**Folding hexacopter frame kit**

**Who and why**
- Sold from a catalogue to survey firms, film crews and university labs, who add their own motors, battery and electronics.
- One person carries it to the site by car and sets it up there.
- Volume: 300 kits a year.

**Flight and loads**
- Six propellers of up to 16 inches, with at least 10 mm between neighbouring tips.
- 20 N of lift at each motor, 25 N at the battery mount, and a camera with gimbal of 1 kg.
- On the ground, the landing gear bears 500 N resting on the centre section.
- A locked arm has no free play, and does not fold when 20 N presses down on its motor.

**Size and handling**
- Frame mass at most 1,350 g.
- Folded, with propellers and camera off and landing gear on: within 520 x 520 x 450 mm.
- Stance at least 350 x 350 mm, and 250 mm clear under the camera mount.
- Arms fold without tools and without unplugging leads.
- The camera shifts at least 30 mm fore and aft by hand, for balance.
- Built by the buyer with no more than two sizes of hex key.
- Outdoor use: dust, wet grass, 0 to 40 °C.

**Must fit**
- Motors with M3 holes on 16, 19 or 25 mm circles.
- Autopilots on 30.5 and 45 mm square patterns.
- Gimbals made for two 10 mm rods at 70 mm centres.
- Battery packs up to 170 x 75 x 65 mm.
- Three leads of 3 mm to each motor, protected along the arm.

**Cost**
- Works cost at most €280 a kit, with tooling spread over three years.

**Design reasoning**

## Propellers set the circle

A 16 inch propeller is 406 mm across. Six motors on a circle stand one radius apart, so a circle of about 850 mm puts them about 424 mm apart at the motor plates. The arms rise 3 degrees and tip the rotors inward, which costs 1.6 mm at a disc 30 mm above the plates. About 16 mm remains between tips.

On a side arm, the motor lifts 20 N at 322 mm from the fold axis, so the joint holds 20 x 0.322 = 6.4 N m. The corner arms are shorter and load theirs less.

## Which way the arms fold

From its pivot, a side arm reaches 356 mm to the end of its motor mount. Swung level toward the tail, it would end 356 mm behind the centre. The skids reach 226 mm ahead, so the folded frame would be 582 mm long, and the limit is 520. Folded upward, the arm would end more than 700 mm above the floor, against 450.

Folding down fits, if the landing gear is tall enough. The pivots stand 365 mm above the floor, which leaves 9 mm under a hanging side arm. The same height gives the camera its room.

Folding down also puts the lift on a solid stop. The socket's collar closes against the nose of the bracket, and the latch only has to stop the arm from dropping.

## A wedge against play

Each hinge bracket is a pair of 5 mm cheeks, 17 mm apart. The stop works about 11.5 mm above the pivot, so lift presses there with 6.4 / 0.0115 = about 560 N, and the pivot takes the same. That calls for 7075-T6 in bracket and socket, and a 4 mm pin of 42CrMo4.

A cross bolt would lock the arm too, but it needs clearance, and clearance is play. Instead a spring draws a 4 mm latch pin along slots in the cheeks, over a 7 degree wedge on the socket's tail. The pin has 3 mm of spare travel, and 3 x tan 7° takes up 0.37 mm of play and wear. Pulling two knobs back by 5.5 mm frees the arm. The spring gives 5 N locked and 11.5 N open.

With 20 N pressing down on the motor, the wedge pushes on the pin with about 510 N, of which 510 x sin 7° = 62 N tries to slide it open. Friction has to hold that, with a coefficient of at least 0.06 on both horn and slot. The faces are greased so that the latch also comes free by hand. The grease has to suit both, and that needs a test.

## Two plates and six brackets make the centre

A single thick plate would take all the arm moments in bending. Two plates with the brackets as 30 mm spacers take them mostly as push and pull: 20 N x 0.339 m over about 32 mm is some 210 N in each plate. The lower plate is 3 mm, because legs, battery and camera hang from it. The upper is 1.5 mm, and carries the autopilot on slots for both patterns.

The plates measure 180 x 245 mm. The corner hinges stand further out than the side ones, so the tubes come in two lengths, 341 and 303 mm, which put all motors on one circle. Bracket, socket and motor mount stay the same for all six arms.

## Arms and motor mounts

The arms are carbon tubes of 20 x 1 mm. At the socket's mouth, 286 mm from the motor, 20 N gives 5.7 N m over a section modulus of 270 mm³: 21 MPa, where the tube bears 600. The tip bends by about 0.7 mm.

At the motor, two pairs of nylon clamp halves grip the tube between a 2 mm motor plate and a 1.5 mm lower plate, under four M3 screws. A one-piece metal mount would be 1,800 more milled parts a year. One small mould makes all 24 clamp halves of a kit.

## Legs that spread

Upright legs would hardly bend, but under a 180 mm plate they stand too close together. Splayed by 24 degrees, four 357 mm legs set the skids 437 mm apart. The foam sleeves touch the ground over about 387 mm.

The price is bending. With skids free to slide, 500 N puts 125 N on each leg, 142 mm outboard of its socket's mouth: 17.8 N m over 166 mm³, or 107 MPa in the 16 x 1 mm tube. That suits carbon tube. The moulded leg sockets are closer to their limit.

## Battery below, camera on rails

The battery board hangs on four 100 mm posts. There is 85 mm between the posts' feet and at least 72 mm of height under rails and camera carrier, so the largest pack slides in lengthwise.

Two 10 mm tubes at 70 mm centres run in rubber grommets under the lower plate, and carry the gimbal board at the nose. They slide 38.5 mm, held by an estimated 75 N of friction. Thumbscrews would hold harder, but they add parts and can be forgotten. Heads of 13.5 mm at the rails' ends cannot pass the 13 mm holes of the hangers, so the camera cannot slide off.

At the rear, these heads are plugs bonded into the rails. Bonded at the front too, they would keep the gimbal board on and closed gimbal clamps off. There each rail has a bonded core 9.8 mm wide, and the head is a cap on an M2.5 screw with thread locker. With the caps off, whatever fits a 10 mm rod slides on from the nose.

## What 300 kits a year pay for

- **Plates:** routed from carbon-fibre epoxy sheet, with no tooling. Slots and windows cost only cutter time.
- **Tubes:** sawn from roll-wrapped stock.
- **Brackets and sockets:** 1,800 of each a year. Brackets are milled from bar; sockets are turned, then milled. A casting would still need its slots, bores and threads machined.
- **Pins, knobs, posts, plugs, rail cores and rail caps:** turned from bar.
- **Clamp half, leg socket, skid tee and hanger:** 1,200 to 7,200 a year each. These four get moulds, in PA6-GF30. They need draft, and the slits of socket and tee have to part with the tool.
- **Latch spring:** coiled from 0.6 mm music wire.
- **Bought:** screws, locknuts, brass inserts, spring pins, nylon washers, grommets, foam sleeves and caps.

Against wet grass, aluminium is anodised, and pins and latch spring are zinc plated. Most screws and all locknuts are only blackened and have to be kept oiled; for wet grass they must become stainless, like the screws of the skid tees.

## Leads through the fold

Three 3 mm leads side by side need 9 mm. They leave the tube through a 10 x 8.7 mm opening in the collar and run under the pivot pin, which parts them from latch and spring. That is the inside of the fold, so the leads slacken as the arm drops. Plugs are soldered on after threading. A speed controller can also be tied under the motor mount; its two supply leads and a signal lead then take the place of the three motor leads.

## Building and mending it

1. Each hinge is built at the works, where its pins are pressed in: washers, anchor pin, socket, pivot, latch, spring, knobs.
2. Leg sockets, hangers and posts are screwed to the lower plate from above.
3. The hinges go on, and the upper plate closes over them.
4. Arm tubes and motor mounts follow, then legs and skids.
5. The rails take the gimbal board, then their bonded cores and screwed caps at the front. All this slides in together, and the rear plugs are bonded. The battery board comes last.

Motors are screwed to their plates before the mounts close. A broken arm tube comes out after its leads are freed at the motor end, and two pinch screws and its mount are loosened. All screws take 1.5 or 2 mm keys.

## Check against the brief

- **Propeller gap, 10 mm:** met, about 16 mm.
- **Lift, 20 N:** to be tested. Arm tube, motor plate and pivot pin hold by calculation, at 21, 24 and about 300 MPa; bracket and socket still have to be worked out.
- **Battery, 25 N:** met by calculation, about 17 of 550 MPa in the board, and 43 of about 500 MPa in the posts if the load acts sideways. The lower plate takes far more from the legs.
- **Camera, 1 kg:** to be tested under vibration, for creep of the rails and for the screws of the two front caps, since the caps keep the camera on.
- **500 N at rest:** to be tested. Estimates are 60 MPa in the leg sockets, which bear about 100, and 240 of 550 MPa in the upper plate if the load stands on its middle. The lower plate takes 125 N x 0.152 m = 19 N m from each leg, and its stress must be calculated before release.
- **No play, and 20 N down on a motor:** missed sideways. Fork and washers fill 16.9 of the 17 mm between the cheeks, and thicker washers must take up the other 0.1 mm. The rest is to be tested, with the chosen grease.
- **Mass:** met by estimate, about 1,270 g against 1,350 g. The carbon parts come to 432 cm³ x 1.55 g/cm³ = 670 g, and the rest to roughly 600 g. The 1,210 g specified is too low and has to be corrected, and the first kit weighed.
- **Folded size:** met, about 456 x 453 x 387 mm, with 63 mm of height left for the autopilot.
- **Stance and camera room:** met, 437 x 387 mm against 350 x 350, and about 323 mm against 250.
- **Folding without tools or unplugging:** to be tested. It involves no tool or plug, but the latch has to come free by hand after a flight.
- **Camera shift:** met, 38.5 mm against 30, for gimbals that reach up to 62 mm behind the mount's centre. With the longest pack centred, only 37 mm would be free at the end of travel. The building instructions therefore have such a pack strapped 25 mm further back on its board: 161 - 38.5 - (85 - 25) = 62 mm. That also helps to balance the camera.
- **Two hex keys:** met. 5 and 5.5 mm spanners are needed too.
- **Fits for motors, autopilots, battery and leads:** met, except for the autopilots. Their slots match both patterns but are 3 mm wide, so M3 screws go in with hardly any play, and nothing is left for routing tolerance. They need widening to 3.2 mm.
- **Gimbal fit:** met. Rail size and spacing are right. The gimbal board has to come off first: the 1.5 mm key removes the two front caps, the board slides off over the 9.8 mm cores, and closed clamps slide on.
- **Outdoor use:** to be tested, once the blackened screws and locknuts are replaced, for dust in the greased latch and for the nylon parts at 40 °C.
- **Cost:** not costed. A costing against €280, with tooling spread over 900 kits, is still owed. One joint for all arms, four moulds and untooled plates serve it.

One point stays open. A folded side arm clears the floor by 9 mm and the skid by about 8 mm in its swing, so folding wants even ground, which grass seldom is. Either the legs get longer, or the instructions call for a flat surface; a few buyers should be asked which suits them. One trade-off remains: a rail is slow to replace, since the new one needs its core and plug bonded.

design.py (build123d, millimetres) builds the pieces and their assembly, and ends with product, the parts list, where each made piece names the folder of its shop programs. Part 1 of 2:

FILE: design.py
"""A folding hexacopter frame kit, sold without motors or electronics. The nose points to +y."""
import math

from build123d import *


# The stock of all plates and tubes
CARBON_SHEET = "3K twill carbon-fibre epoxy sheet, T300, 0/90 and 45 plies, E 45 GPa, 550 MPa in bending"
CARBON_TUBE = "roll-wrapped carbon-fibre epoxy tube, T700 lengthwise and hoop plies under 3K twill, E 80 GPa, 600 MPa in bending"
CARBON = "phenolic laminate"
NYLON = "PA6-GF30"
ALLOY, PIN_STEEL = "aluminium 7075-T6", "alloy steel 42CrMo4"  # the steel as quenched and tempered bar

# Screws: ISO 4762 and ISO 7380, with ISO 10511 locknuts
THREAD, THREAD_PITCH, CLEARANCE = 2.5, 0.45, 2.7
PINCH_THREAD, PINCH_PITCH, PINCH_CLEARANCE = 2, 0.4, 2.2
MOUNT_THREAD, MOUNT_CLEARANCE = 3, 3.2
PIVOT_THREAD, PIVOT_PITCH = 3, 0.5  # in the 4 mm pin, as in a binding post
CAP_HEADS = {2: (3.8, 1.5), 2.5: (4.5, 2)}  # head diameter, key
BUTTON_HEADS = {2.5: (4.7, 1.4, 1.5), 3: (5.7, 1.65, 2)}  # head diameter, height, key
NUTS = {2.5: (5, 2, 2.75), 3: (5.5, 2.4, 4)}  # across flats, height of the hexagon, height over all
NUT_FLATS = NUTS[THREAD][0]
# Brass inserts are moulded into hangers and leg sockets: the nylon fills the waist between two knurled collars
INSERT_D, INSERT_L, INSERT_WAIST_D, INSERT_COLLAR, INSERT_PIN_L = 4.2, 4, 3.2, 1.2, 5
MOULD_DRAFT, LEAD_IN = 1, 0.4
BORED_PLAY, MOULDED_PLAY = 0.05, 0.1  # of a tube in its seat before it is pinched
LEAN = math.tan(math.radians(MOULD_DRAFT))

# Centre section
PLATE_W, PLATE_L = 180, 245
PLATE_SIDE_R, PLATE_END_R, PLATE_CORNER_R = 500, 320, 14
LOWER_T, UPPER_T, BOARD_T = 3, 1.5, 2
ARM_ANGLES = range(0, 360, 60)
SIDE_HINGE_R, CORNER_HINGE_R = 85.5, 123.5  # from the centre to a hinge's outer screws
HINGE_EDGE = 4.5  # from those screws to the edge of the plates
HINGE_SCREWS = [(u, v) for u in (0, -25) for v in (-11, 11)]
VENT_W = 2.6

# Hinge bracket: x along the arm from the outer screws, z from the lower plate
BRACKET_W, BRACKET_H, BRACKET_GAP = 27, 30, 17
BRACKET_BACK, BRACKET_FOOT, BRACKET_HEAD = -27.5, 4.3, 2.5
NOTCH_X, NOTCH_LAND = -20.5, 7
NOSE_TOP, NOSE_DIP, NOSE_REACH = 26.3, 25, 5.5
WEB_FRONT, WEB_BACK, WEB_R = -3, -7.5, 4.5  # the web between the cheeks is the latch's back stop; the leads pass under it
WINDOW = [(-17, 5), (-2.7, 5), (-2.7, 8.4), (4.4, 8.4), (4.4, 13.2), (-17, 13.2)]
SLOT_FROM, SLOT_TO, SLOT_W, SLOT_DEPTH = -7.3, 11, 4.1, 9.5
SLOT_STOP, SLOT_END_DEPTH = 7.5, 3  # the slot's front end is blind, and stops the latch while the arm is folded
BRACKET_CHAMFER, BRACKET_TAPPED, HOLE_LEAD_IN = 0.5, 6, 0.3
FLARE_X, FLARE_L, FLARE_W = 22.7, 4, 2  # leads the fork in between the cheeks
PIVOT_X, PIVOT_Z, PIVOT_D = 18, 11.5, 4
ANCHOR_X, ANCHOR_Z, ANCHOR_D, ANCHOR_L = 17, 20, 2.5, 24
ANCHOR_WALL, ANCHOR_SLOT, ANCHOR_STOP_D = 0.5, 0.3, 1.8  # ISO 8752 spring pin, driven against a step in the far cheek
LATCH_X, LATCH_Z, LATCH_D = 4.5, 18, 4
SLOT_Z = LATCH_Z - (SLOT_W - LATCH_D) / 2  # the locked pin bears on the slot's roof
LATCH_TRAVEL = LATCH_X - LATCH_D / 2 - WEB_FRONT
RISE = 3
FOLD = 90 + RISE  # the folded arms hang plumb

# Arm socket: x along the arm from the pivot
ARM_D, TUBE_WALL = 20, 1  # wall of all tubes
ARM_OFFSET = 4  # the tube's axis over the pivot
COLLAR_D, COLLAR_END = 26, 8.5
BARREL_D, BARREL_END, SEAT_D = 23, 36, ARM_D + BORED_PLAY
LUG_L, LUG_W, LUG_DROP, LUG_ROOT_R = 11, 8, 16.5, 1.6
PINCH_X, PINCH_DROP = (27.8, 33.2), 14
SLIT_W, SLIT_SAW_D, SLIT_END, SLIT_TOP = 1, 32, 20, -4.5
SIGHT_FROM, SIGHT_TO, SIGHT_W = 12, 31, 3.5  # a window in each side of the barrel
WASHER_D, WASHER_BORE, WASHER_T = 9, 4.3, 0.8  # between fork and cheeks
WASHER_SEAT_D, WASHER_SEAT_DEPTH = 8.92, 0.65  # each washer is pressed into its prong
FORK_W, FORK_GAP, FORK_HUB_R = 16.6, 11, 6.3
# The builder's leads (three of 3 mm, or two of 3.5 and a signal lead) run side by side under the pivot pin, which parts them
# from latch and spring. That is the inside of the fold: they leave the pin as the arm drops, and bend at R 10.5
LEAD_WAY_W, LEAD_WAY_LOW, LEAD_WAY_HIGH, LEAD_WAY_R = 10, -5.7, 3, 3.2
HORN_ROOT_R, HORN_TIP_R, HORN_WEDGE = 10.5, 17, 7  # the latch pin wedges the horn down; horn, pin and slots are greased
FORK_BELLY, THROAT_SHORT = 8.4, 3.5  # both leave the horn a deep neck
RAMP = [(-14, -3.6), (-5, -FORK_BELLY)]  # pushes the latch pin back as the arm is raised

# Pivot and latch
PIVOT_HEAD_D, PIVOT_HEAD_T = 6, 0.8
PIVOT_PLAY, PIVOT_TAPPED, PIVOT_CHAMFER = 0.04, 6.6, 0.2
PIVOT_PRESS, PIVOT_PRESS_L = 0.03, 4.5  # the land under the head is pressed into its cheek, so the pin cannot turn
PIVOT_L = BRACKET_W + 0.1  # the screw seats on the pin's end and leaves the cheeks free
LATCH_L, PIN_TAPPED, PIN_CHAMFER = BRACKET_W + 0.4, 7.5, 0.25
HOOK_GROOVE_D, HOOK_GROOVE_W = 3, 1
KNOB_D, KNOB_L, KNOB_SEAT, KNOB_BORE, KNOB_CHAMFER = 9, 10, 6, 6.5, 0.3
KNOB_WAIST_D, KNOB_WAIST_AT, KNOB_WAIST_R = 6.6, 3.3, 2
# The spring pulls the latch shut with 5 N; it has 11.5 N with the latch open, and 1.6 N at the slot's stop
SPRING_D, SPRING_WIRE, SPRING_COILS, SPRING_HOOK = 6.5, 0.6, 5.5, 3.6
SPRING_FREE = (SPRING_COILS + 1) * SPRING_WIRE + 2 * SPRING_HOOK  # inside the hooks
SPRING_SPAN = math.hypot(ANCHOR_X - LATCH_X, ANCHOR_Z - LATCH_Z)
SPRING_L = SPRING_SPAN + (ANCHOR_D + HOOK_GROOVE_D) / 2

# Arms and motor mounts: both tube lengths put the motors on the 850 mm circle
SIDE_TUBE_L, CORNER_TUBE_L = 341, 303
CLAMP_W, CLAMP_T, CLAMP_H, CLAMP_GAP = 31, 5.4, 12.5, 0.4
CLAMP_PITCH, CLAMP_SCREW_PITCH, CLAMP_HOLE_MOUTH = 50, 25.5, 3.45
MOUNT_SCREWS = [(i * CLAMP_PITCH / 2, j * CLAMP_SCREW_PITCH / 2) for i in (-1, 1) for j in (-1, 1)]
MOTOR_PLATE_T, MOUNT_PLATE_T, MOTOR_PLATE_W, MOTOR_WAIST_D = 2, 1.5, 32, 41
MOUNT_END, MOUNT_NOSE, MOUNT_END_R = 31.5, 34, 42
MOTOR_BORE, MOTOR_SLOT_W = 10, 3.1
MOTOR_SLOTS = {0: (8, 12.5), 45: (9.5, 15)}  # M3 motor feet on 16, 19, 25 and 30 mm circles

LEG_D, LEG_L, LEG_SPLAY, LEG_X, LEG_Y = 16, 357, 24, 67, 61
FLANGE_W, FLANGE_T, FLANGE_PITCH, FLANGE_DRAFT = 32, 4.1, 25, 0.5
FLANGE_SCREWS = [(i * FLANGE_PITCH / 2, j * FLANGE_PITCH / 2) for i in (-1, 1) for j in (-1, 1)]
BLOCK_W, BLOCK_L, BLOCK_R, GUSSET_T, GUSSET_FOOT = 22, 23, 8, 3.2, 13.5
RIB_W, RIB_H = 9, 1.5  # down the outboard face, where the leg bears on the mouth
LEG_SEAT, LEG_LEDGE_D = 5, 14
EAR_OUT, EAR_DOWN, EAR_R, EAR_W = 14.2, 17, 4.1, 11
EAR_SLIT, EAR_SLIT_L, EAR_POCKET = 1.5, 11.5, 1.8  # the slit ends round, below a closed ring; either pocket takes the nut
SKID_D, SKID_L = 10, 450
TEE_L, TEE_BARREL_D, TEE_RING_D, TEE_RING_W = 38, 13.2, 14.2, 3
TEE_NECK_D, TEE_NECK_H, TEE_SEAT, TEE_SLIT = 19.6, 24, 11, 1.2
TEE_EAR_OUT, TEE_EAR_UP, TEE_EAR_R, TEE_FACE = 12.6, 20.4, 3.4, 4.7
TEE_SCREWS = [(-TEE_EAR_OUT, TEE_EAR_UP), (0, 7.3), (TEE_EAR_OUT, TEE_EAR_UP)]
SLEEVE_D, SLEEVE_BORE, SLEEVE_L, SLEEVE_Y = 19, 9, 100, 145
MIDDLE_SLEEVE_L = 2 * LEG_Y - TEE_L
SLEEVE_BANDS, SLEEVE_GROOVE_R, SLEEVE_GROOVE_DEPTH = 5, 2, 1.2
CAP_D, CAP_BORE, CAP_L, CAP_END, CAP_R = 11.8, 9.5, 22, 1.5, 4
LEG_SPAN = LEG_SEAT + LEG_L + TEE_SEAT
SKID_X, SKID_Z = LEG_X + LEG_SPAN * math.sin(math.radians(LEG_SPLAY)), SLEEVE_D / 2
UNDERSIDE = SKID_Z + LEG_SPAN * math.cos(math.radians(LEG_SPLAY))
DECK = UNDERSIDE + LOWER_T

# Battery board
BATTERY_W, BATTERY_L, BOARD_R = 100, 120, 4
POSTS = [(i * 45.5, j * 55.5) for i in (-1, 1) for j in (-1, 1)]
POST_L, POST_D, POST_FOOT_D, POST_FOOT_L = 100, 4.2, 6, 6

# Payload rails
RAIL_D, RAIL_L, RAIL_X, RAIL_DROP, RAIL_BACK = 10, 330, 35, 12, -119.5
HANGER_Y = (-116, 70)  # the front pair
HANGER_W, HANGER_T, HANGER_EYE_R, HANGER_SCREW_PITCH = 19, 7, 9, 12
HANGER_INSERTS = [Pos(side * HANGER_SCREW_PITCH / 2, RAIL_DROP) * Rot(-90, 0, 0) for side in (-1, 1)]
GROMMET_HOLE, GROMMET_GROOVE, GROMMET_D, GROMMET_LIP = 13, 3, 14.4, 2
GROMMET_BEAD_D, GROMMET_BEAD_R = 9.6, 2.6  # only a low bead grips the rail, so that four slide at about 75 N
PLUG_HEAD_D, PLUG_DOME = 13.5, 2  # the heads cannot pass a hanger's eye, and keep rails and gimbal board on the frame
PLUG_L, PLUG_GLUE = 8, 0.2  # bonded in with epoxy
CORE_LIP = 1  # the front cores are no wider than the rail, so that gimbal clamps slide on with the caps off
GIMBAL_W, GIMBAL_L, GIMBAL_Y, GIMBAL_HANGER_PITCH = 88, 100, 161, 91
RAIL_TRAVEL = GIMBAL_Y - GIMBAL_HANGER_PITCH / 2 - HANGER_Y[1] - HANGER_T

BELOW, ABOVE = (Align.CENTER, Align.CENTER, Align.MAX), (Align.CENTER, Align.CENTER, Align.MIN)


def polar(radius, angle):
    return Vector(radius, 0).rotate(Axis.Z, angle)


def fourfold(x, y):
    return [(i * x, j * y) for i in (-1, 1) for j in (-1, 1)]


def hinge_plan(angle):
    """Where a hinge stands on the plates."""
    return Rot(0, 0, angle) * Pos(CORNER_HINGE_R if angle % 180 else SIDE_HINGE_R, 0)


def hanger_screws(rows):
    return [(i * RAIL_X + j * HANGER_SCREW_PITCH / 2, y) for y in rows for i in (-1, 1) for j in (-1, 1)]


def rounded(corners):
    """A closed outline through (x, y, corner radius)."""
    with BuildSketch() as outline:
        Polygon(*[c[:2] for c in corners], align=None)
        for x, y, radius in corners:
            if radius:
                fillet(outline.vertices().sort_by_distance((x, y, 0))[0], radius)
    return outline.sketch


def flat_plate(outline, screws, thickness, hole=CLEARANCE):
    with BuildPart() as plate:
        extrude(outline, thickness, dir=(0, 0, 1))
        with Locations(*screws):
            Hole(hole / 2)
    return plate.part


# ---------------------------------------------------------------- routed plates

HINGE_HOLES = [tuple((hinge_plan(a) * Pos(s)).position)[:2] for a in ARM_ANGLES for s in HINGE_SCREWS]
LEG_HOLES = [(x + u, y + v) for x, y in fourfold(LEG_X, LEG_Y) for u, v in FLANGE_SCREWS]
UPPER_HOLES = HINGE_HOLES + [(x, y) for x in (-15, 15) for y in (89.5, 119)]
LOWER_HOLES = HINGE_HOLES + LEG_HOLES + POSTS + hanger_screws(HANGER_Y)
GIMBAL_HOLES = hanger_screws((-GIMBAL_HANGER_PITCH / 2, GIMBAL_HANGER_PITCH / 2))


def centre_outline():
    """Bowed sides and ends, cut square to each corner arm."""
    with BuildSketch() as outline:
        Rectangle(PLATE_W + 2, PLATE_L + 2)
        for side in (-1, 1):
            with Locations(Pos(side * (PLATE_W / 2 - PLATE_SIDE_R), 0) * Rot(0, 0, 90)):
                Circle(PLATE_SIDE_R, mode=Mode.INTERSECT)
            with Locations((0, side * (PLATE_L / 2 - PLATE_END_R))):
                Circle(PLATE_END_R, mode=Mode.INTERSECT)
        for angle in (60, 120):
            Rectangle(2 * (CORNER_HINGE_R + HINGE_EDGE), 2 * PLATE_L, rotation=angle, mode=Mode.INTERSECT)
        fillet(outline.vertices(), PLATE_CORNER_R)
    return outline.sketch


def upper_plate_sketch():
    outline = centre_outline()
    front_window = rounded([(0, 16, 2), (16, 30, 2), (16, 49, 2), (-16, 49, 2), (-16, 30, 2)])
    rear_window = rounded([(0, -14.5, 2), (-16, -29, 2), (-16, -42, 2), (16, -42, 2), (16, -29, 2)])
    side_window = rounded([(24, -6.5, 3), (30, -12.5, 3), (51, -12.5, 2), (51, 12.5, 2), (30, 12.5, 3), (24, 6.5, 3)])
    arrow = rounded([(0, 115, 1.2), (-9, 104, 1.2), (-2, 104, 0), (-2, 96, 1.2), (2, 96, 1.2), (2, 104, 0), (9, 104, 1.2)])
    with BuildSketch() as plate:
        add(outline)
        Circle(10, mode=Mode.SUBTRACT)
        add([front_window, rear_window, arrow], mode=Mode.SUBTRACT)
        with PolarLocations(0, 2):
            add(side_window, mode=Mode.SUBTRACT)
        with PolarLocations(26.7, 4, 45):  # flight controllers, 30.5 and 45 mm patterns
            SlotCenterToCenter(10.5, 3, mode=Mode.SUBTRACT)
        with Locations(*fourfold(28, 44)):
            Circle(2.25, mode=Mode.SUBTRACT)
        with Locations(*[(x, y) for x in (-RAIL_X, RAIL_X) for y in (35, 112)]):  # straps
            RectangleRounded(20, 5, 1.5, mode=Mode.SUBTRACT)
        with Locations(*[hinge_plan(a) * Pos(-12.5, 0) for a in ARM_ANGLES]):
            RectangleRounded(20, 14, 2, mode=Mode.SUBTRACT)
        with Locations(*fourfold(66.3, 62.7)):  # mast feet
            Circle(6.25, mode=Mode.SUBTRACT)
            with PolarLocations(15.3, 4, 45):
                SlotCenterToCenter(4, 3.2, mode=Mode.SUBTRACT)
        with Locations(*fourfold(61, 33.2)):
            with GridLocations(7.1, 0, 3, 1):
                SlotOverall(27.5, VENT_W, rotation=90, mode=Mode.SUBTRACT)
        with Locations(*fourfold(78, 33.2)):
            RectangleRounded(7, 27.5, 2, mode=Mode.SUBTRACT)
        for x, end in ((40, -86), (47, -81)):
            with Locations((-x, (end - 19.5) / 2), (x, (end - 19.5) / 2)):
                SlotOverall(-end - 19.5, VENT_W, rotation=90, mode=Mode.SUBTRACT)
        for first, pitch, lengths in ((59.3, 8.2, (101, 109, 101, 86)), (-86, -8.5, (58, 68, 78, 88))):
            for row, length in enumerate(lengths):
                with Locations((0, first + row * pitch)):
                    SlotOverall(length, VENT_W, mode=Mode.SUBTRACT)
    return plate.sketch


def make_upper_plate():
    return flat_plate(upper_plate_sketch(), UPPER_HOLES, UPPER_T)


def lower_plate_sketch():
    outline = centre_outline()
    with BuildSketch() as plate:
        add(outline)
        with Locations((0, -84), (0, 84)):
            RectangleRounded(12, 46, 2, mode=Mode.SUBTRACT)
        with Locations(*fourfold(15, 81)):
            SlotOverall(68, 5, rotation=90, mode=Mode.SUBTRACT)
        with Locations((-25, -83), (25, -83)):
            SlotOverall(58, 5, rotation=90, mode=Mode.SUBTRACT)
        with Locations(*fourfold(72, 29)):
            RectangleRounded(19, 18, 3, mode=Mode.SUBTRACT)
        with Locations(*fourfold(LEG_X, LEG_Y - 3)):
            RectangleRounded(14, 15, 3, mode=Mode.SUBTRACT)
        with GridLocations(98, 0, 2, 1):
            SlotOverall(58, 3.5, rotation=90, mode=Mode.SUBTRACT)
        with GridLocations(2 * RAIL_X, 0, 2, 1):  # battery straps
            SlotOverall(26, 5, rotation=90, mode=Mode.SUBTRACT)
        with Locations(*fourfold(RAIL_X, 44)):
            SlotOverall(16, 3.5, rotation=90, mode=Mode.SUBTRACT)
        with Locations((0, 22)):  # way for the battery lead
            RectangleRounded(32, 30, 4, mode=Mode.SUBTRACT)
    return plate.sketch


def make_lower_plate():
    return flat_plate(lower_plate_sketch(), LOWER_HOLES, LOWER_T)


def petal(length, width, tip_r):
    """An oval of four arcs."""
    tip = length / 2 - tip_r
    flank_r = (tip**2 + width**2 / 4 - tip_r**2) / (width - 2 * tip_r)
    meet = Vector(tip, 0) + Vector(tip, flank_r - width / 2).normalized() * tip_r
    with BuildSketch() as oval:
        with BuildLine():
            for s in (-1, 1):
                ThreePointArc((-meet.X, s * meet.Y), (0, s * width / 2), (meet.X, s * meet.Y))
                ThreePointArc((s * meet.X, -meet.Y), (s * length / 2, 0), (s * meet.X, meet.Y))
        make_face()
    return oval.sketch


def battery_board_sketch():
    oval = petal(27, 13.5, 4.2)
    with BuildSketch() as board:
        RectangleRounded(BATTERY_W, BATTERY_L, BOARD_R)
        Circle(7.5, mode=Mode.SUBTRACT)
        with Locations(*[Location((x, y), math.copysign(46, x * y)) for x, y in fourfold(16, 19)]):
            add(oval, mode=Mode.SUBTRACT)
        with GridLocations(77, 0, 2, 1):
            with GridLocations(7, 0, 3, 1):
                SlotOverall(94, 4, rotation=90, mode=Mode.SUBTRACT)
        with GridLocations(0, 107, 1, 2):
            SlotOverall(80, 5, mode=Mode.SUBTRACT)
        with GridLocations(0, 87, 1, 2):
            SlotOverall(53, 4.5, mode=Mode.SUBTRACT)
    return board.sketch


def make_battery_board():
    return flat_plate(battery_board_sketch(), POSTS, BOARD_T)


def gimbal_board_sketch():
    with BuildSketch() as board:
        RectangleRounded(GIMBAL_W, GIMBAL_L, BOARD_R)
        Circle(11, mode=Mode.SUBTRACT)
        with PolarLocations(29, 12):
            SlotCenterToCenter(18, MOTOR_SLOT_W, mode=Mode.SUBTRACT)
    return board.sketch


def make_gimbal_board():
    return flat_plate(gimbal_board_sketch(), GIMBAL_HOLES, BOARD_T)


def mount_outline(nose, width):
    """A strip with bowed ends."""
    with BuildSketch() as strip:
        Rectangle(3 * MOUNT_END, width)
        for centre in (nose - MOUNT_END_R, MOUNT_END_R - MOUNT_END):
            with Locations(Pos(centre, 0) * Rot(0, 0, 90)):
                Circle(MOUNT_END_R, mode=Mode.INTERSECT)
        fillet(strip.vertices(), 1.5)
    return strip.sketch


def motor_plate_sketch():
    strip = mount_outline(MOUNT_NOSE, MOTOR_PLATE_W)
    with BuildSketch() as plate:
        add(strip)
        Circle(MOTOR_WAIST_D / 2)
        fillet([v for v in plate.vertices() if abs(v.X) < MOTOR_WAIST_D / 2], 3)
        Circle(MOTOR_BORE / 2, mode=Mode.SUBTRACT)
        for angle, (inner, outer) in MOTOR_SLOTS.items():
            with PolarLocations((inner + outer) / 2, 4, angle):
                SlotCenterToCenter(outer - inner, MOTOR_SLOT_W, mode=Mode.SUBTRACT)
        SlotArc(CenterArc((MOUNT_NOSE - MOUNT_END_R, 0), MOUNT_END_R - 4, -11, 22), 4, mode=Mode.SUBTRACT)
    return plate.sketch


def make_motor_plate():
    return flat_plate(motor_plate_sketch(), MOUNT_SCREWS, MOTOR_PLATE_T, MOUNT_CLEARANCE)


def mount_plate_sketch():
    strip = mount_outline(MOUNT_END, CLAMP_W + 0.5)
    with BuildSketch() as plate:
        add(strip)
        Circle(3.25, mode=Mode.SUBTRACT)
        with GridLocations(27, 0, 2, 1):
            Circle(5.25, mode=Mode.SUBTRACT)
        with GridLocations(0, 21, 1, 2):  # ties for the speed controller
            SlotOverall(29, 3, mode=Mode.SUBTRACT)
    return plate.sketch


def make_mount_plate():
    return flat_plate(mount_plate_sketch(), MOUNT_SCREWS, MOUNT_PLATE_T, MOUNT_CLEARANCE)


# ---------------------------------------------------------------- folding joint

def cheek_sketch():
    """The nose's face stops the raised arm, and its underside the folded one."""
    lean = math.radians(RISE)
    nose = lambda z: PIVOT_X + (NOSE_REACH - (z - PIVOT_Z) * math.sin(lean)) / math.cos(lean)
    chin = PIVOT_Z - NOSE_REACH
    return rounded([
        (BRACKET_BACK, 0, 0), (BRACKET_FOOT, 0, 0), (BRACKET_FOOT, chin, 2.2), (nose(chin), chin, NOSE_REACH + 0.2),
        (nose(NOSE_TOP), NOSE_TOP, 3.5), (13.2, NOSE_TOP, 2.5), (11, NOSE_DIP, 2.5), (BRACKET_HEAD, NOSE_DIP, 4.4),
        (BRACKET_HEAD, BRACKET_H, 0), (BRACKET_BACK, BRACKET_H, 0), (BRACKET_BACK, BRACKET_H - NOTCH_LAND, 0),
        (NOTCH_X, BRACKET_H - NOTCH_LAND, 2.5), (NOTCH_X, NOTCH_LAND, 2.5), (BRACKET_BACK, NOTCH_LAND, 0)])


def cheek_window_sketch():
    return rounded([(x, z, radius) for (x, z), radius in zip(WINDOW, (2.2, 2.2, 1, 2.2, 2.2, 2.2))])


def latch_slot_sketch(end):
    with BuildSketch() as slot:
        with Locations(((SLOT_FROM + end) / 2, SLOT_Z)):
            SlotCenterToCenter(end - SLOT_FROM, SLOT_W)
    return slot.sketch


def bracket_gap_sketch():
    """The room between the cheeks, before and behind the web."""
    half, mouth = BRACKET_GAP / 2, BRACKET_GAP / 2 + FLARE_W
    side = [(WEB_FRONT, half, WEB_R), (FLARE_X, half, 0), (FLARE_X + FLARE_L, mouth, 0), (FLARE_X + 3 * FLARE_L, mouth, WEB_R)]
    front = rounded([(x, -y, radius) for x, y, radius in side] + side[::-1])
    with BuildSketch() as gaps:
        add(front)
        with Locations((WEB_BACK, 0)):
            RectangleRounded(28, BRACKET_GAP, WEB_R, align=(Align.MAX, Align.CENTER))
    return gaps.sketch


def make_hinge_bracket():
    cheek, window, gaps = cheek_sketch(), cheek_window_sketch(), bracket_gap_sketch()
    slots = [(latch_slot_sketch(SLOT_TO), SLOT_END_DEPTH), (latch_slot_sketch(SLOT_STOP), SLOT_DEPTH)]
    entry = Plane.XZ.offset(BRACKET_W / 2)  # both pins go in through this cheek
    with BuildPart() as bracket:
        extrude(Plane.XZ * cheek, BRACKET_W / 2, both=True)
        extrude(Plane.XZ * window, BRACKET_W / 2, both=True, mode=Mode.SUBTRACT)
        for side in (-1, 1):
            for slot, depth in slots:
                extrude(Plane.XZ.offset(side * BRACKET_W / 2) * slot, depth, dir=(0, side, 0), mode=Mode.SUBTRACT)
        outer_faces = bracket.faces().filter_by(Plane.XZ).sort_by(Axis.Y)
        chamfer(outer_faces[0].edges() + outer_faces[-1].edges(), BRACKET_CHAMFER)
        extrude(gaps, BRACKET_H, dir=(0, 0, 1), mode=Mode.SUBTRACT)
        with Locations(((WEB_FRONT + WEB_BACK) / 2, 0)):
            Box(WEB_FRONT - WEB_BACK + 2 * WEB_R, BRACKET_GAP, WINDOW[2][1] + 1, align=ABOVE, mode=Mode.SUBTRACT)
        with Locations(entry * Pos(PIVOT_X, PIVOT_Z)):
            CounterSinkHole(PIVOT_D / 2, PIVOT_D / 2 + HOLE_LEAD_IN, BRACKET_W, 90)
        with Locations(entry * Pos(ANCHOR_X, ANCHOR_Z)):
            CounterSinkHole(ANCHOR_D / 2, ANCHOR_D / 2 + HOLE_LEAD_IN, (BRACKET_W + ANCHOR_L) / 2, 90)
            Hole(ANCHOR_STOP_D / 2, BRACKET_W)
        for x, y in HINGE_SCREWS:
            with Locations((x, y, 0)):
                Cylinder(THREAD / 2, WINDOW[2][1] + 1, align=ABOVE, mode=Mode.SUBTRACT)
            with Locations((x, y, BRACKET_H)):
                Cylinder(THREAD / 2, NOTCH_LAND, align=BELOW, mode=Mode.SUBTRACT)
    return bracket.part


def fork_sketch():
    """A prong of the socket: a hub, a throat that clears the spring's anchor pin, and the horn with its ramp."""
    latch = Vector(LATCH_X - PIVOT_X, LATCH_Z - PIVOT_Z).rotate(Axis.Z, -RISE)
    along, up = polar(1, HORN_WEDGE - RISE), polar(1, HORN_WEDGE - RISE + 90)
    height = latch.dot(up) - LATCH_D / 2
    root, tip = (up * height - along * math.sqrt(r**2 - height**2) for r in (HORN_ROOT_R, HORN_TIP_R))
    throat = math.degrees(math.atan2(ANCHOR_Z - PIVOT_Z, ANCHOR_X - PIVOT_X)) - RISE + FOLD - THROAT_SHORT
    throat_r = (HORN_ROOT_R - FORK_HUB_R) / 2
    with BuildSketch() as prong:
        with BuildLine():
            Polyline(RAMP[1], (NOSE_REACH, -FORK_BELLY), (NOSE_REACH, FORK_HUB_R), (0, FORK_HUB_R))
            CenterArc((0, 0), FORK_HUB_R, 90, throat - 90)
            CenterArc(polar(FORK_HUB_R + throat_r, throat), throat_r, throat, 180)
            RadiusArc(polar(HORN_ROOT_R, throat), root, HORN_ROOT_R)
            Line(root, tip)
            ThreePointArc(tip, *RAMP)
        make_face()
        for corner in (root, tip):
            fillet(prong.vertices().sort_by_distance(corner)[0], 0.5)
    return prong.sketch


def lug_sketch():
    """The barrel with its pinch lug, seen from the mouth."""
    with BuildSketch() as lug:
        Circle(BARREL_D / 2)
        Rectangle(LUG_W, LUG_DROP, align=(Align.CENTER, Align.MAX))
        fillet([v for v in lug.vertices() if -BARREL_D / 2 < v.Y < -1], LUG_ROOT_R)
    return lug.sketch


def lead_way_sketch():
    """The opening through the collar, seen along the arm."""
    with BuildSketch() as opening:
        with Locations((0, (LEAD_WAY_LOW + LEAD_WAY_HIGH) / 2)):
            RectangleRounded(LEAD_WAY_W, LEAD_WAY_HIGH - LEAD_WAY_LOW, LEAD_WAY_R)
    return opening.sketch


def sight_sketch():
    with BuildSketch() as sight:
        with Locations(((SIGHT_FROM + SIGHT_TO) / 2, ARM_OFFSET)):
            SlotOverall(SIGHT_TO - SIGHT_FROM, SIGHT_W)
    return sight.sketch


def make_arm_socket():
    prong, lug, lead_way, sight = fork_sketch(), lug_sketch(), lead_way_sketch(), sight_sketch()
    across = lambda x: Plane.YZ.offset(x) * Pos(0, ARM_OFFSET)
    with BuildPart() as socket:
        for side in (-1, 1):
            extrude(Plane.XZ.offset(side * FORK_GAP / 2) * prong, (FORK_W - FORK_GAP) / 2, dir=(0, -side, 0))
        with Locations(across(NOSE_REACH)):
            Cylinder(COLLAR_D / 2, NOSE_REACH + HORN_TIP_R, align=BELOW, mode=Mode.INTERSECT)  # the belly stays as turned
            Cylinder(COLLAR_D / 2, COLLAR_END - NOSE_REACH, align=ABOVE)
            Cylinder(BARREL_D / 2, BARREL_END - NOSE_REACH, align=ABOVE)
        extrude(across(BARREL_END) * lug, LUG_L, dir=(-1, 0, 0))
        with Locations(across(BARREL_END)):
            CounterSinkHole(SEAT_D / 2, SEAT_D / 2 + LEAD_IN, BARREL_END - COLLAR_END, 90)
        extrude(Plane.YZ.offset(NOSE_REACH) * lead_way, COLLAR_END - NOSE_REACH, dir=(1, 0, 0), mode=Mode.SUBTRACT)
        collar_face = socket.faces().filter_by(Plane.YZ).sort_by_distance((NOSE_REACH, 0, ARM_OFFSET))[0]
        between_prongs = collar_face.edges().filter_by_position(Axis.Y, -LEAD_WAY_W / 2 - 0.1, LEAD_WAY_W / 2 + 0.1)
        chamfer(between_prongs.filter_by_position(Axis.Z, LEAD_WAY_LOW - 0.1, LEAD_WAY_HIGH + 0.1), LEAD_IN)
        extrude(Plane.XZ * sight, BARREL_D / 2, both=True, mode=Mode.SUBTRACT)
        with BuildSketch(Plane.XZ):
            with Locations((SLIT_END + SLIT_SAW_D / 2, SLIT_TOP - SLIT_SAW_D / 2)):
                SlotCenterToCenter(SLIT_SAW_D, SLIT_SAW_D)
        extrude(amount=SLIT_W / 2, both=True, mode=Mode.SUBTRACT)
        for side in (-90, 90):
            with Locations(Rot(side, 0, 0) * Pos(0, 0, FORK_W / 2)):
                Cylinder(WASHER_SEAT_D / 2, WASHER_SEAT_DEPTH, align=BELOW, mode=Mode.SUBTRACT)
                with Locations((0, 0, -WASHER_SEAT_DEPTH)):
                    CounterSinkHole(PIVOT_D / 2, PIVOT_D / 2 + HOLE_LEAD_IN, FORK_W / 2, 90)
        with Locations(Plane.XZ):
            with Locations(*[(x, ARM_OFFSET - PINCH_DROP) for x in PINCH_X]):
                Cylinder(PINCH_THREAD / 2, LUG_W, mode=Mode.SUBTRACT)
                Cylinder(PINCH_CLEARANCE / 2, LUG_W / 2, align=ABOVE, mode=Mode.SUBTRACT)
    return socket.part


def make_pivot_pin():
    shank, land = (PIVOT_D - PIVOT_PLAY) / 2, (PIVOT_D + PIVOT_PRESS) / 2
    with BuildPart() as pin:
        Cylinder(shank, PIVOT_L, align=ABOVE)
        Cylinder(land, PIVOT_PRESS_L, align=ABOVE)
        with Locations((0, 0, PIVOT_PRESS_L)):
            Cone(land, shank, HOLE_LEAD_IN, align=ABOVE)
        Cylinder(PIVOT_HEAD_D / 2, PIVOT_HEAD_T, align=BELOW)
        chamfer(pin.edges().group_by(Axis.Z)[-1], PIVOT_CHAMFER)
        with Locations((0, 0, PIVOT_L)):
            Hole(PIVOT_THREAD / 2, PIVOT_TAPPED)
    return pin.part


def make_latch_pin():
    with BuildPart() as pin:
        Cylinder(LATCH_D / 2, LATCH_L)
        chamfer(pin.edges().filter_by(GeomType.CIRCLE), PIN_CHAMFER)
        Cylinder(LATCH_D, HOOK_GROOVE_W, mode=Mode.SUBTRACT)
        Cylinder(HOOK_GROOVE_D / 2, HOOK_GROOVE_W)
        with Locations(Pos(0, 0, LATCH_L / 2), Rot(180, 0, 0) * Pos(0, 0, LATCH_L / 2)):
            Hole(THREAD / 2, PIN_TAPPED)
    return pin.part


def make_latch_knob():
    with BuildPart() as knob:
        Cylinder(KNOB_D / 2, KNOB_L, align=ABOVE)
        chamfer(knob.edges().group_by(Axis.Z)[-1], KNOB_CHAMFER)
        with Locations((0, 0, KNOB_WAIST_AT)):
            Torus(KNOB_WAIST_D / 2 + KNOB_WAIST_R, KNOB_WAIST_R, mode=Mode.SUBTRACT)
        with Locations((0, 0, KNOB_L)):
            CounterBoreHole(CLEARANCE / 2, KNOB_BORE / 2, KNOB_L - KNOB_SEAT)
    return knob.part


def tube(d, wall, length):
    with BuildPart() as piece:
        Cylinder(d / 2, length, align=ABOVE)
        Hole(d / 2 - wall)
    return piece.part


def make_latch_spring():
    return tube(SPRING_D, SPRING_WIRE, SPRING_L)


# ---------------------------------------------------------------- tubes

def make_side_arm_tube():
    return tube(ARM_D, TUBE_WALL, SIDE_TUBE_L)


def make_corner_arm_tube():
    return tube(ARM_D, TUBE_WALL, CORNER_TUBE_L)


def make_leg():
    return tube(LEG_D, TUBE_WALL, LEG_L)


def make_skid():
    return tube(SKID_D, TUBE_WALL, SKID_L)


def make_rail():
    return tube(RAIL_D, TUBE_WALL, RAIL_L)


def make_battery_post():
    step = (POST_FOOT_D - POST_D) / 2
    with BuildPart() as post:
        with BuildSketch(Plane.XZ):
            Polygon((0, 0), (POST_FOOT_D / 2, 0), (POST_FOOT_D / 2, POST_FOOT_L), (POST_D / 2, POST_FOOT_L + step),
                    (POST_D / 2, POST_L - POST_FOOT_L - step), (POST_FOOT_D / 2, POST_L - POST_FOOT_L),
                    (POST_FOOT_D / 2, POST_L), (0, POST_L), align=None)
        revolve(axis=Axis.Z)
        with Locations(Pos(0, 0, POST_L), Rot(180, 0, 0)):
            Hole(THREAD / 2, PIN_TAPPED)
    return post.part


def make_rail_plug():
    with BuildPart() as plug:
        Cylinder(PLUG_HEAD_D / 2, PLUG_DOME, align=ABOVE)
        fillet(plug.edges().group_by(Axis.Z)[-1], PLUG_DOME - LEAD_IN)
        Cylinder((RAIL_D - PLUG_GLUE) / 2 - TUBE_WALL, PLUG_L, align=BELOW)
        chamfer(plug.edges().group_by(Axis.Z)[0], LEAD_IN)
    return plug.part


def make_rail_core():
    """Bonded into a rail's front end, to take the cap's screw."""
    with BuildPart() as core:
        Cylinder((RAIL_D - PLUG_GLUE) / 2, CORE_LIP, align=ABOVE)
        Cylinder((RAIL_D - PLUG_GLUE) / 2 - TUBE_WALL, PLUG_L, align=BELOW)
        chamfer(core.edges().group_by(Axis.Z)[0], LEAD_IN)
        with Locations((0, 0, CORE_LIP)):
            Hole(THREAD / 2, PIN_TAPPED)
    return core.part


def make_rail_cap():
    with BuildPart() as cap:
        Cylinder(PLUG_HEAD_D / 2, PLUG_DOME, align=ABOVE)
        fillet(cap.edges().group_by(Axis.Z)[-1], PLUG_DOME - LEAD_IN)
        Hole(CLEARANCE / 2)
    return cap.part


# ---------------------------------------------------------------- mouldings

def make_tube_clamp():
    """Half a clamp, over the tube's axis, which is x."""
    with BuildPart() as clamp:
        with BuildSketch(Plane.XY.offset(CLAMP_GAP / 2)):
            RectangleRounded(CLAMP_T, CLAMP_W, 0.8)
        extrude(amount=CLAMP_H - CLAMP_GAP / 2, taper=MOULD_DRAFT / 2)
        Cylinder(ARM_D / 2, CLAMP_T, rotation=(0, 90, 0), mode=Mode.SUBTRACT)
        with GridLocations(0, CLAMP_SCREW_PITCH, 1, 2):
            Cone(CLAMP_HOLE_MOUTH / 2, MOUNT_CLEARANCE / 2, CLAMP_H, align=ABOVE, mode=Mode.SUBTRACT)
    return clamp.part


LEG_PLANE = Plane(Rot(0, -LEG_SPLAY, 0))  # z up the leg, in a socket whose x points outboard
EAR_PLANE = Plane(LEG_PLANE * Pos(-EAR_OUT, 0, -EAR_DOWN) * Rot(90, 0, 0))


def seat_core(tube_d, depth):
    """A moulded seat with its lead-in, from the mouth at z = 0 down."""
    r = (tube_d + MOULDED_PLAY) / 2
    with BuildPart() as core:
        Cylinder(r, depth, align=BELOW)
        Cone(r, r + LEAD_IN, LEAD_IN, align=BELOW)
    return core.part


def insert_body():
    """An insert before it is drilled, from its face at z = 0 down."""
    with BuildPart() as body:
        Cylinder(INSERT_WAIST_D / 2, INSERT_L, align=BELOW)
        with Locations((0, 0, 0), (0, 0, INSERT_COLLAR - INSERT_L)):
            Cylinder(INSERT_D / 2, INSERT_COLLAR, align=BELOW)
    return body.part


def insert_room():
    """What an insert and the mould's pin that carries it keep free."""
    body = insert_body()
    with BuildPart() as room:
        add(body)
        Cylinder(THREAD / 2, INSERT_PIN_L, align=BELOW)
    return room.part


def leg_core():
    """The leg's bore with the ledge that it bears on, and the slit through the ear."""
    seat, mouth = seat_core(LEG_D, BLOCK_L - LEG_SEAT), EAR_SLIT / 2
    end = mouth - EAR_SLIT_L * LEAN / 2
    with BuildPart() as core:
        with Locations(LEG_PLANE.offset(-BLOCK_L) * Rot(180, 0, 0)):
            add(seat)
        with Locations(LEG_PLANE.offset(-LEG_SEAT)):
            Cone(LEG_LEDGE_D / 2, LEG_LEDGE_D / 2 - BLOCK_L * LEAN, BLOCK_L, align=ABOVE)
        with BuildSketch(LEG_PLANE.offset(-BLOCK_L) * Plane.YZ.location):
            with BuildLine():
                Polyline((-end, EAR_SLIT_L - end), (-mouth, 0), (mouth, 0), (end, EAR_SLIT_L - end))
                ThreePointArc((end, EAR_SLIT_L - end), (0, EAR_SLIT_L), (-end, EAR_SLIT_L - end))
            make_face()
        extrude(amount=EAR_OUT + 2 * EAR_R, dir=-LEG_PLANE.x_dir)
    return core.part


def make_leg_socket():
    core, room = leg_core(), insert_room()
    half, edge = BLOCK_W / 2, FLANGE_W / 2
    corner = half * (1 - LEAN)
    block = rounded([(half, 0, 0), (corner, half, BLOCK_R), (-corner, half, BLOCK_R),
                     (-half, 0, 0), (-corner, -half, BLOCK_R), (corner, -half, BLOCK_R)])
    crest, flank = half + RIB_H, RIB_W / 2
    rib = rounded([(crest, 0, 0), (crest - flank * LEAN, flank, 1), (half - RIB_H, flank + RIB_H, 0),
                   (half - RIB_H, -flank - RIB_H, 0), (crest - flank * LEAN, -flank, 1)])
    fall = edge * math.tan(math.radians(FLANGE_DRAFT))
    flange = rounded([(edge, 0, 0), (edge - fall, edge, 3.5), (fall - edge, edge, 3.5),
                      (-edge, 0, 0), (fall - edge, -edge, 3.5), (edge - fall, -edge, 3.5)])
    with BuildPart() as socket:
        extrude(flange, FLANGE_T + 1, dir=(0, 0, -1))
        with BuildSketch(Plane.YZ):
            Polygon((-2 * edge, 2 * fall - FLANGE_T), (0, -FLANGE_T), (2 * edge, 2 * fall - FLANGE_T), (0, edge), align=None)
        extrude(amount=FLANGE_W, both=True, mode=Mode.INTERSECT)
        for section in (block, rib):
            extrude(LEG_PLANE.offset(-BLOCK_L) * section, BLOCK_L + half, dir=LEG_PLANE.z_dir)
        for depth, reach in ((BLOCK_L, GUSSET_FOOT), (2, edge - 0.3)):  # gussets fore and aft
            with BuildSketch(LEG_PLANE.offset(-depth)):
                tip = GUSSET_T / 2 - reach * LEAN
                Polygon((GUSSET_T / 2, 0), (tip, reach), (-tip, reach), (-GUSSET_T / 2, 0), (-tip, -reach), (tip, -reach), align=None)
        loft()
        split(bisect_by=Plane.XY, keep=Keep.BOTTOM)
        with BuildSketch(EAR_PLANE):
            with Locations(((EAR_OUT - half + 1) / 2, 0)):
                SlotCenterToCenter(EAR_OUT - half + 1, 2 * EAR_R)
        extrude(amount=EAR_W / 2, both=True, taper=MOULD_DRAFT)
        add(core, mode=Mode.SUBTRACT)
        for side in (-1, 1):
            with BuildSketch(EAR_PLANE.offset(side * (EAR_W / 2 - EAR_POCKET))):
                RegularPolygon(NUT_FLATS / 2 + 0.05, 6, major_radius=False, rotation=30)
            extrude(amount=side * 2 * EAR_POCKET, taper=-MOULD_DRAFT, mode=Mode.SUBTRACT)
        with Locations(EAR_PLANE):
            Cylinder(CLEARANCE / 2, EAR_W, mode=Mode.SUBTRACT)
        with Locations(*FLANGE_SCREWS):
            add(room, mode=Mode.SUBTRACT)
    return socket.part


def tee_slit(height):
    with BuildPart() as slit:
        with BuildSketch(Plane.XZ):
            Rectangle(TEE_L + 2, TEE_SLIT)
        extrude(amount=-height, taper=-MOULD_DRAFT / 2)
    return slit.part


def tee_seats():
    """The leg's seat, and the two halves of the skid's."""
    leg, skid = seat_core(LEG_D, TEE_NECK_H - TEE_SEAT), seat_core(SKID_D, TEE_L / 2)
    return [Pos(0, TEE_NECK_H) * Rot(-90, 0, 0) * leg, *[Pos(side * TEE_L / 2, 0) * Rot(0, side * 90, 0) * skid for side in (1, -1)]]


def make_skid_tee():
    """It wraps round the skid (x), and is slit from there up through the neck that takes the leg (y)."""
    slit, seats = tee_slit(TEE_NECK_H), tee_seats()
    with BuildPart() as tee:
        Cylinder(TEE_BARREL_D / 2, TEE_L - TEE_RING_W, rotation=(0, 90, 0))
        with GridLocations(TEE_L - TEE_RING_W, 0, 2, 1):
            Cylinder(TEE_RING_D / 2, TEE_RING_W, rotation=(0, 90, 0))
        with BuildSketch():
            Polygon((0, 0), (TEE_BARREL_D / 2 - 0.4, 0), (TEE_NECK_D / 2, TEE_SEAT - 2.5), (TEE_NECK_D / 2, TEE_NECK_H), (0, TEE_NECK_H), align=None)
        revolve(axis=Axis.Y)
        with BuildSketch():
            with Locations((0, TEE_EAR_UP)):
                SlotCenterToCenter(2 * TEE_EAR_OUT, 2 * TEE_EAR_R)
        extrude(amount=TEE_FACE, both=True, taper=MOULD_DRAFT)
        for core in (*seats, slit):
            add(core, mode=Mode.SUBTRACT)
        with BuildSketch(Plane.XY.offset(TEE_FACE)):
            with Locations(TEE_SCREWS[1]):
                Circle(NUT_FLATS / 2)
        extrude(amount=TEE_NECK_D / 2, taper=-MOULD_DRAFT, mode=Mode.SUBTRACT)
        with BuildSketch(Plane.XY.offset(-TEE_FACE)):
            with Locations(TEE_SCREWS[1]):
                RegularPolygon(NUT_FLATS / 2 + 0.05, 6, major_radius=False)
        extrude(amount=-TEE_NECK_D / 2, taper=-MOULD_DRAFT, mode=Mode.SUBTRACT)
        with Locations(*TEE_SCREWS):
            Hole(CLEARANCE / 2)
    return tee.part


def make_rail_hanger():
    """The rail runs along z, and the foot lies toward +y."""
    room = insert_room()
    with BuildPart() as hanger:
        with BuildSketch():
            with BuildLine():
                Polyline((HANGER_EYE_R, 0), (HANGER_W / 2, RAIL_DROP), (-HANGER_W / 2, RAIL_DROP), (-HANGER_EYE_R, 0))
                CenterArc((0, 0), HANGER_EYE_R, 180, 180)
            make_face()
        extrude(amount=HANGER_T / 2, both=True, taper=MOULD_DRAFT / 2)
        with Locations(Pos(0, 0, HANGER_T / 2), Rot(180, 0, 0) * Pos(0, 0, HANGER_T / 2)):
            CounterBoreHole(GROMMET_HOLE / 2, GROMMET_D / 2 + 0.1, GROMMET_LIP)
        with Locations(*HANGER_INSERTS):
            add(room, mode=Mode.SUBTRACT)
    return hanger.part


# ---------------------------------------------------------------- bought parts

def make_cap_screw(d, length):
    head, key = CAP_HEADS[d]
    with BuildPart() as screw:
        Cylinder(head / 2, d, align=ABOVE)
        Cylinder(d / 2, length, align=BELOW)
        ends = screw.edges().group_by(Axis.Z)
        chamfer(ends[0] + ends[-1], d / 10)
        with BuildSketch(Plane.XY.offset(d)):
            RegularPolygon(key / 2, 6, major_radius=False)
        extrude(amount=-0.55 * d, mode=Mode.SUBTRACT)
    return screw.part


def make_button_screw(d, length):
    head, height, key = BUTTON_HEADS[d]
    crown, tip = 0.4 * d, 0.12 * d
    with BuildPart() as screw:
        with BuildSketch(Plane.XZ):
            with BuildLine():
                Polyline((crown, height), (0, height), (0, -length), (d / 2 - tip, -length), (d / 2, tip - length),
                         (d / 2, 0), (head / 2, 0), (head / 2, 0.2))
                RadiusArc((head / 2, 0.2), (crown, height), -1.2 * d)
            make_face()
        revolve(axis=Axis.Z)
        with BuildSketch(Plane.XY.offset(height)):
            RegularPolygon(key / 2, 6, major_radius=False)
        extrude(amount=-0.6 * height, mode=Mode.SUBTRACT)
    return screw.part


def make_locknut(d):
    flats, height, lock_height = NUTS[d]
    with BuildPart() as nut:
        with BuildSketch():
            RegularPolygon(flats / 2, 6, major_radius=False)
        extrude(amount=height)
        with Locations((0, 0, height)):
            Cone(0.47 * flats, 0.4 * flats, lock_height - height, align=ABOVE)
        Hole(d / 2)
    return nut.part


def make_insert():
    body = insert_body()
    with BuildPart() as insert:
        add(body)
        Hole(THREAD / 2)
    return insert.part


def make_grommet():
    with BuildPart() as grommet:
        with Locations((0, 0, (GROMMET_GROOVE + GROMMET_LIP) / 2), (0, 0, -(GROMMET_GROOVE + GROMMET_LIP) / 2)):
            Cylinder(GROMMET_D / 2, GROMMET_LIP)
        fillet(grommet.edges().filter_by(GeomType.CIRCLE), 0.7)
        Cylinder(GROMMET_HOLE / 2, GROMMET_GROOVE)
        with BuildSketch(Plane.XZ):
            Rectangle((RAIL_D + MOULDED_PLAY) / 2, GROMMET_GROOVE + 2 * GROMMET_LIP, align=(Align.MIN, Align.CENTER))
            with Locations((GROMMET_BEAD_D / 2 + GROMMET_BEAD_R, 0)):
                Circle(GROMMET_BEAD_R, mode=Mode.SUBTRACT)
        revolve(axis=Axis.Z, mode=Mode.SUBTRACT)
    return grommet.part

def sleeve(length):
    with BuildPart() as foam:
        Cylinder(SLEEVE_D / 2, length)
        fillet(foam.edges().filter_by(GeomType.CIRCLE), 1.5)
        with Locations(*[(0, 0, length * (k / SLEEVE_BANDS - 0.5)) for k in range(1, SLEEVE_BANDS)]):
            Torus(SLEEVE_D / 2 - SLEEVE_GROOVE_DEPTH + SLEEVE_GROOVE_R, SLEEVE_GROOVE_R, mode=Mode.SUBTRACT)
        Hole(SLEEVE_BORE / 2)
    return foam.part


def make_end_sleeve():
    return sleeve(SLEEVE_L)


def make_middle_sleeve():
    return sleeve(MIDDLE_SLEEVE_L)


def make_skid_cap():
    with BuildPart() as cap:
        with Locations((0, 0, CAP_END - CAP_L)):
            Cone(CAP_D / 2 + 0.2, CAP_D / 2, CAP_L, align=ABOVE)
        fillet(cap.edges().group_by(Axis.Z)[-1], CAP_R - 1)
        Cylinder(CAP_BORE / 2, CAP_L, align=BELOW, mode=Mode.SUBTRACT)
    return cap.part


def make_pivot_washer():
    return tube(WASHER_D, (WASHER_D - WASHER_BORE) / 2, WASHER_T)


def make_anchor_pin():
    with BuildPart() as pin:
        Cylinder(ANCHOR_D / 2, ANCHOR_L, align=ABOVE)
        chamfer(pin.edges().filter_by(GeomType.CIRCLE), PIN_CHAMFER)
        Hole(ANCHOR_D / 2 - ANCHOR_WALL)
        Box(ANCHOR_D, ANCHOR_SLOT, ANCHOR_L, align=(Align.MAX, Align.CENTER, Align.MIN), mode=Mode.SUBTRACT)
    return pin.part


# ---------------------------------------------------------------- assembly

if __name__ == "__main__":
    FLIP, TO_X, TO_Y = Rot(180, 0, 0), Rot(0, 90, 0), Rot(-90, 0, 0)
    BOTH_WAYS = (Location(), FLIP)
    hinges = [Pos(0, 0, DECK) * hinge_plan(a) for a in ARM_ANGLES]
    pivots = [h * Pos(PIVOT_X, 0, PIVOT_Z) for h in hinges]
    latches = [h * Pos(LATCH_X, 0, LATCH_Z) for h in hinges]
    arms = [p * Rot(0, -RISE, 0) for p in pivots]
    tube_roots = [a * Pos(COLLAR_END, 0, ARM_OFFSET) for a in arms]
    is_corner = [bool(a % 180) for a in ARM_ANGLES]
    mounts = [r * Pos((CORNER_TUBE_L if c else SIDE_TUBE_L) - (CLAMP_PITCH + CLAMP_T) / 2, 0, 0) for r, c in zip(tube_roots, is_corner)]
    spring_tilt = math.degrees(math.atan2(ANCHOR_X - LATCH_X, ANCHOR_Z - LATCH_Z))
    springs = [p * Rot(0, spring_tilt, 0) * Pos(0, 0, -HOOK_GROOVE_D / 2) for p in latches]
    leg_roots = [Pos(x, y, UNDERSIDE) * Rot(0, 0, 180 * (x < 0)) for x, y in fourfold(LEG_X, LEG_Y)]
    legs = [r * LEG_PLANE.location for r in leg_roots]
    ears = [r * EAR_PLANE.location * BOTH_WAYS[x * y > 0] for r, (x, y) in zip(leg_roots, fourfold(LEG_X, LEG_Y))]  # screw heads face nose and tail
    tees = [leg * Pos(0, 0, -LEG_SPAN) * Plane.YZ.location for leg in legs]
    skids = [Pos(x, 0, SKID_Z) * TO_Y for x in (-SKID_X, SKID_X)]
    rail_z = UNDERSIDE - RAIL_DROP
    rails = [Pos(x, RAIL_BACK + RAIL_L / 2, rail_z) * TO_Y for x in (-RAIL_X, RAIL_X)]
    hangers = [Pos(x, y, rail_z) * Rot(90, 0, 0) for y in HANGER_Y for x in (-RAIL_X, RAIL_X)]
    hangers += [Pos(x, GIMBAL_Y + y, rail_z) * TO_Y for y in (-GIMBAL_HANGER_PITCH / 2, GIMBAL_HANGER_PITCH / 2) for x in (-RAIL_X, RAIL_X)]
    gimbal = Pos(0, GIMBAL_Y, rail_z - RAIL_DROP - BOARD_T)
    battery = Pos(0, 0, UNDERSIDE - POST_L - BOARD_T)

    bracket, socket, pivot_pin, latch_pin, knob = make_hinge_bracket(), make_arm_socket(), make_pivot_pin(), make_latch_pin(), make_latch_knob()
    spring, anchor, washer = make_latch_spring(), make_anchor_pin(), make_pivot_washer()
    side_tube, corner_tube, clamp = make_side_arm_tube(), make_corner_arm_tube(), make_tube_clamp()
    motor_plate, mount_plate, post = make_motor_plate(), make_mount_plate(), make_battery_post()
    leg_socket, leg, tee, skid = make_leg_socket(), make_leg(), make_skid_tee(), make_skid()
    end_sleeve, middle_sleeve, cap = make_end_sleeve(), make_middle_sleeve(), make_skid_cap()
    hanger, grommet, insert, rail, plug = make_rail_hanger(), make_grommet(), make_insert(), make_rail(), make_rail_plug()
    rail_core, rail_cap = make_rail_core(), make_rail_cap()
    screw = {length: make_cap_screw(THREAD, length) for length in (6, 8, 12, 14)}
    button, pivot_screw = make_button_screw(THREAD, 6), make_button_screw(PIVOT_THREAD, 5)
    mount_screw, mount_nut = make_button_screw(MOUNT_THREAD, 35), make_locknut(MOUNT_THREAD)
    pinch_screw, locknut = make_cap_screw(PINCH_THREAD, LUG_W), make_locknut(THREAD)

    assembly = Compound(children=[
        Pos(0, 0, UNDERSIDE) * make_lower_plate(),  # Lower plate-1
        Pos(0, 0, DECK + BRACKET_H) * make_upper_plate(),  # Upper plate-1
        *[h * bracket for h in hinges],  # Hinge bracket
        *[h * Pos(u, v, BRACKET_H + UPPER_T) * screw[6] for h in hinges for u, v in HINGE_SCREWS],  # Upper screw
        *[h * Pos(u, v, -LOWER_T) * FLIP * screw[8] for h in hinges for u, v in HINGE_SCREWS],  # Lower screw
        *[p * TO_Y * Pos(0, 0, -BRACKET_W / 2) * pivot_pin for p in pivots],  # Pivot pin
        *[p * TO_Y * Pos(0, 0, PIVOT_L - BRACKET_W / 2) * pivot_screw for p in pivots],  # Pivot screw
        *[p * TO_Y * way * Pos(0, 0, FORK_W / 2 - WASHER_SEAT_DEPTH) * washer for p in pivots for way in BOTH_WAYS],  # Pivot washer
        *[h * Pos(ANCHOR_X, -ANCHOR_L / 2, ANCHOR_Z) * TO_Y * anchor for h in hinges],  # Anchor pin
        *[s * spring for s in springs],  # Latch spring
        *[p * TO_Y * latch_pin for p in latches],  # Latch pin
        *[p * TO_Y * way * Pos(0, 0, LATCH_L / 2) * knob for p in latches for way in BOTH_WAYS],  # Latch knob
        *[p * TO_Y * way * Pos(0, 0, LATCH_L / 2 + KNOB_SEAT) * screw[12] for p in latches for way in BOTH_WAYS],  # Knob screw
        *[a * socket for a in arms],  # Arm socket
        *[a * Pos(x, -LUG_W / 2, ARM_OFFSET - PINCH_DROP) * TO_Y * FLIP * pinch_screw for a in arms for x in PINCH_X],  # Pinch screw
        *[r * TO_X * side_tube for r, c in zip(tube_roots, is_corner) if not c],  # Side arm tube
        *[r * TO_X * corner_tube for r, c in zip(tube_roots, is_corner) if c],  # Corner arm tube
        *[m * way * Pos(i * CLAMP_PITCH / 2, 0, 0) * clamp for m in mounts for way in BOTH_WAYS for i in (-1, 1)],  # Tube clamp
        *[m * Pos(0, 0, CLAMP_H) * motor_plate for m in mounts],  # Motor plate
        *[m * Pos(0, 0, -CLAMP_H - MOUNT_PLATE_T) * mount_plate for m in mounts],  # Mount plate
        *[m * Pos(u, v, CLAMP_H + MOTOR_PLATE_T) * mount_screw for m in mounts for u, v in MOUNT_SCREWS],  # Mount screw
        *[m * Pos(u, v, -CLAMP_H - MOUNT_PLATE_T) * FLIP * mount_nut for m in mounts for u, v in MOUNT_SCREWS],  # Mount nut
        *[r * leg_socket for r in leg_roots],  # Leg socket
        *[r * Pos(u, v, LOWER_T) * screw[8] for r in leg_roots for u, v in FLANGE_SCREWS],  # Flange screw
        *[r * Pos(u, v) * insert for r in leg_roots for u, v in FLANGE_SCREWS],  # Flange insert
        *[e * Pos(0, 0, EAR_W / 2 - EAR_POCKET) * screw[12] for e in ears],  # Leg screw
        *[e * FLIP * Pos(0, 0, EAR_W / 2 - EAR_POCKET) * Rot(0, 0, 30) * locknut for e in ears],  # Leg nut
        *[p * Pos(0, 0, -LEG_SEAT - LEG_L) * leg for p in legs],  # Leg
        *[t * tee for t in tees],  # Skid tee
        *[t * Pos(u, v, TEE_FACE) * screw[14] for t in tees for u, v in TEE_SCREWS],  # Tee screw
        *[t * Pos(u, v, -TEE_FACE) * FLIP * Rot(0, 0, 30 * bool(u)) * locknut for t in tees for u, v in TEE_SCREWS],  # Tee nut
        *[s * Pos(0, 0, -SKID_L / 2) * skid for s in skids],  # Skid
        *[s * middle_sleeve for s in skids],  # Middle sleeve
        *[s * way * Pos(0, 0, SLEEVE_Y) * end_sleeve for s in skids for way in BOTH_WAYS[::-1]],  # End sleeve
        *[s * way * Pos(0, 0, SKID_L / 2) * cap for s in skids for way in BOTH_WAYS[::-1]],  # Skid cap
        *[Pos(x, y, UNDERSIDE - POST_L) * post for x, y in POSTS],  # Battery post
        *[Pos(x, y, DECK) * screw[8] for x, y in POSTS],  # Post screw
        battery * make_battery_board(),  # Battery board-1
        *[battery * Pos(x, y) * FLIP * button for x, y in POSTS],  # Board screw
        *[h * hanger for h in hangers],  # Rail hanger
        *[h * grommet for h in hangers],  # Grommet
        *[h * place * insert for h in hangers for place in HANGER_INSERTS],  # Insert
        *[Pos(x, y, DECK) * button for x, y in hanger_screws(HANGER_Y)],  # Hanger screw
        *[r * Pos(0, 0, -RAIL_L / 2) * rail for r in rails],  # Rail
        *[r * FLIP * Pos(0, 0, RAIL_L / 2) * plug for r in rails],  # Rail plug
        *[r * Pos(0, 0, RAIL_L / 2) * rail_core for r in rails],  # Rail core
        *[r * Pos(0, 0, RAIL_L / 2 + CORE_LIP) * rail_cap for r in rails],  # Rail cap
        *[r * Pos(0, 0, RAIL_L / 2 + CORE_LIP + PLUG_DOME) * button for r in rails],  # Rail screw
        gimbal * make_gimbal_board(),  # Gimbal board-1
        *[gimbal * Pos(x, y) * FLIP * button for x, y in GIMBAL_HOLES],  # Gimbal screw
    ])

    def of(name, index=0, each=1):
        """The copies of a piece that belong to one arm, leg or skid."""
        return [f"{name}-{index * each + k + 1}" for k in range(each)]

    def one(name, index):
        return f"{name}-{index + 1}"

    def point(place, *at):
        return list((place * Pos(*at)).position)

    def way(place, *direction):
        return list((place * Pos(*direction)).position - place.position)

    def put(copies, place, direction, travel):
        return {"put": copies, "from": way(place, *direction), "travel": travel}

    def made(name, material, finish, **more):
        return {name: {"folder": name.lower().replace(" ", "_"), "material": material, "finish": finish, **more}}

    WORLD, UP, DOWN = Location(), (0, 0, 1), (0, 0, -1)
    WEAVE, BLACK, YELLOW = "#2c2d2f plastic", "#18181a anodised", "#c9a85a zinc"
    SIX = range(len(hinges))
    arm_tubes = [one("Corner arm tube" if c else "Side arm tube", is_corner[:i].count(c)) for i, c in enumerate(is_corner)]
    mount_parts = [("Tube clamp", 4), ("Motor plate", 1), ("Mount plate", 1), ("Mount screw", 4), ("Mount nut", 4)]

    bodies = {"frame": ["Lower plate-1"]}
    joints, stops, joins, order = [], [], [], [{"put": ["Lower plate-1"]}]
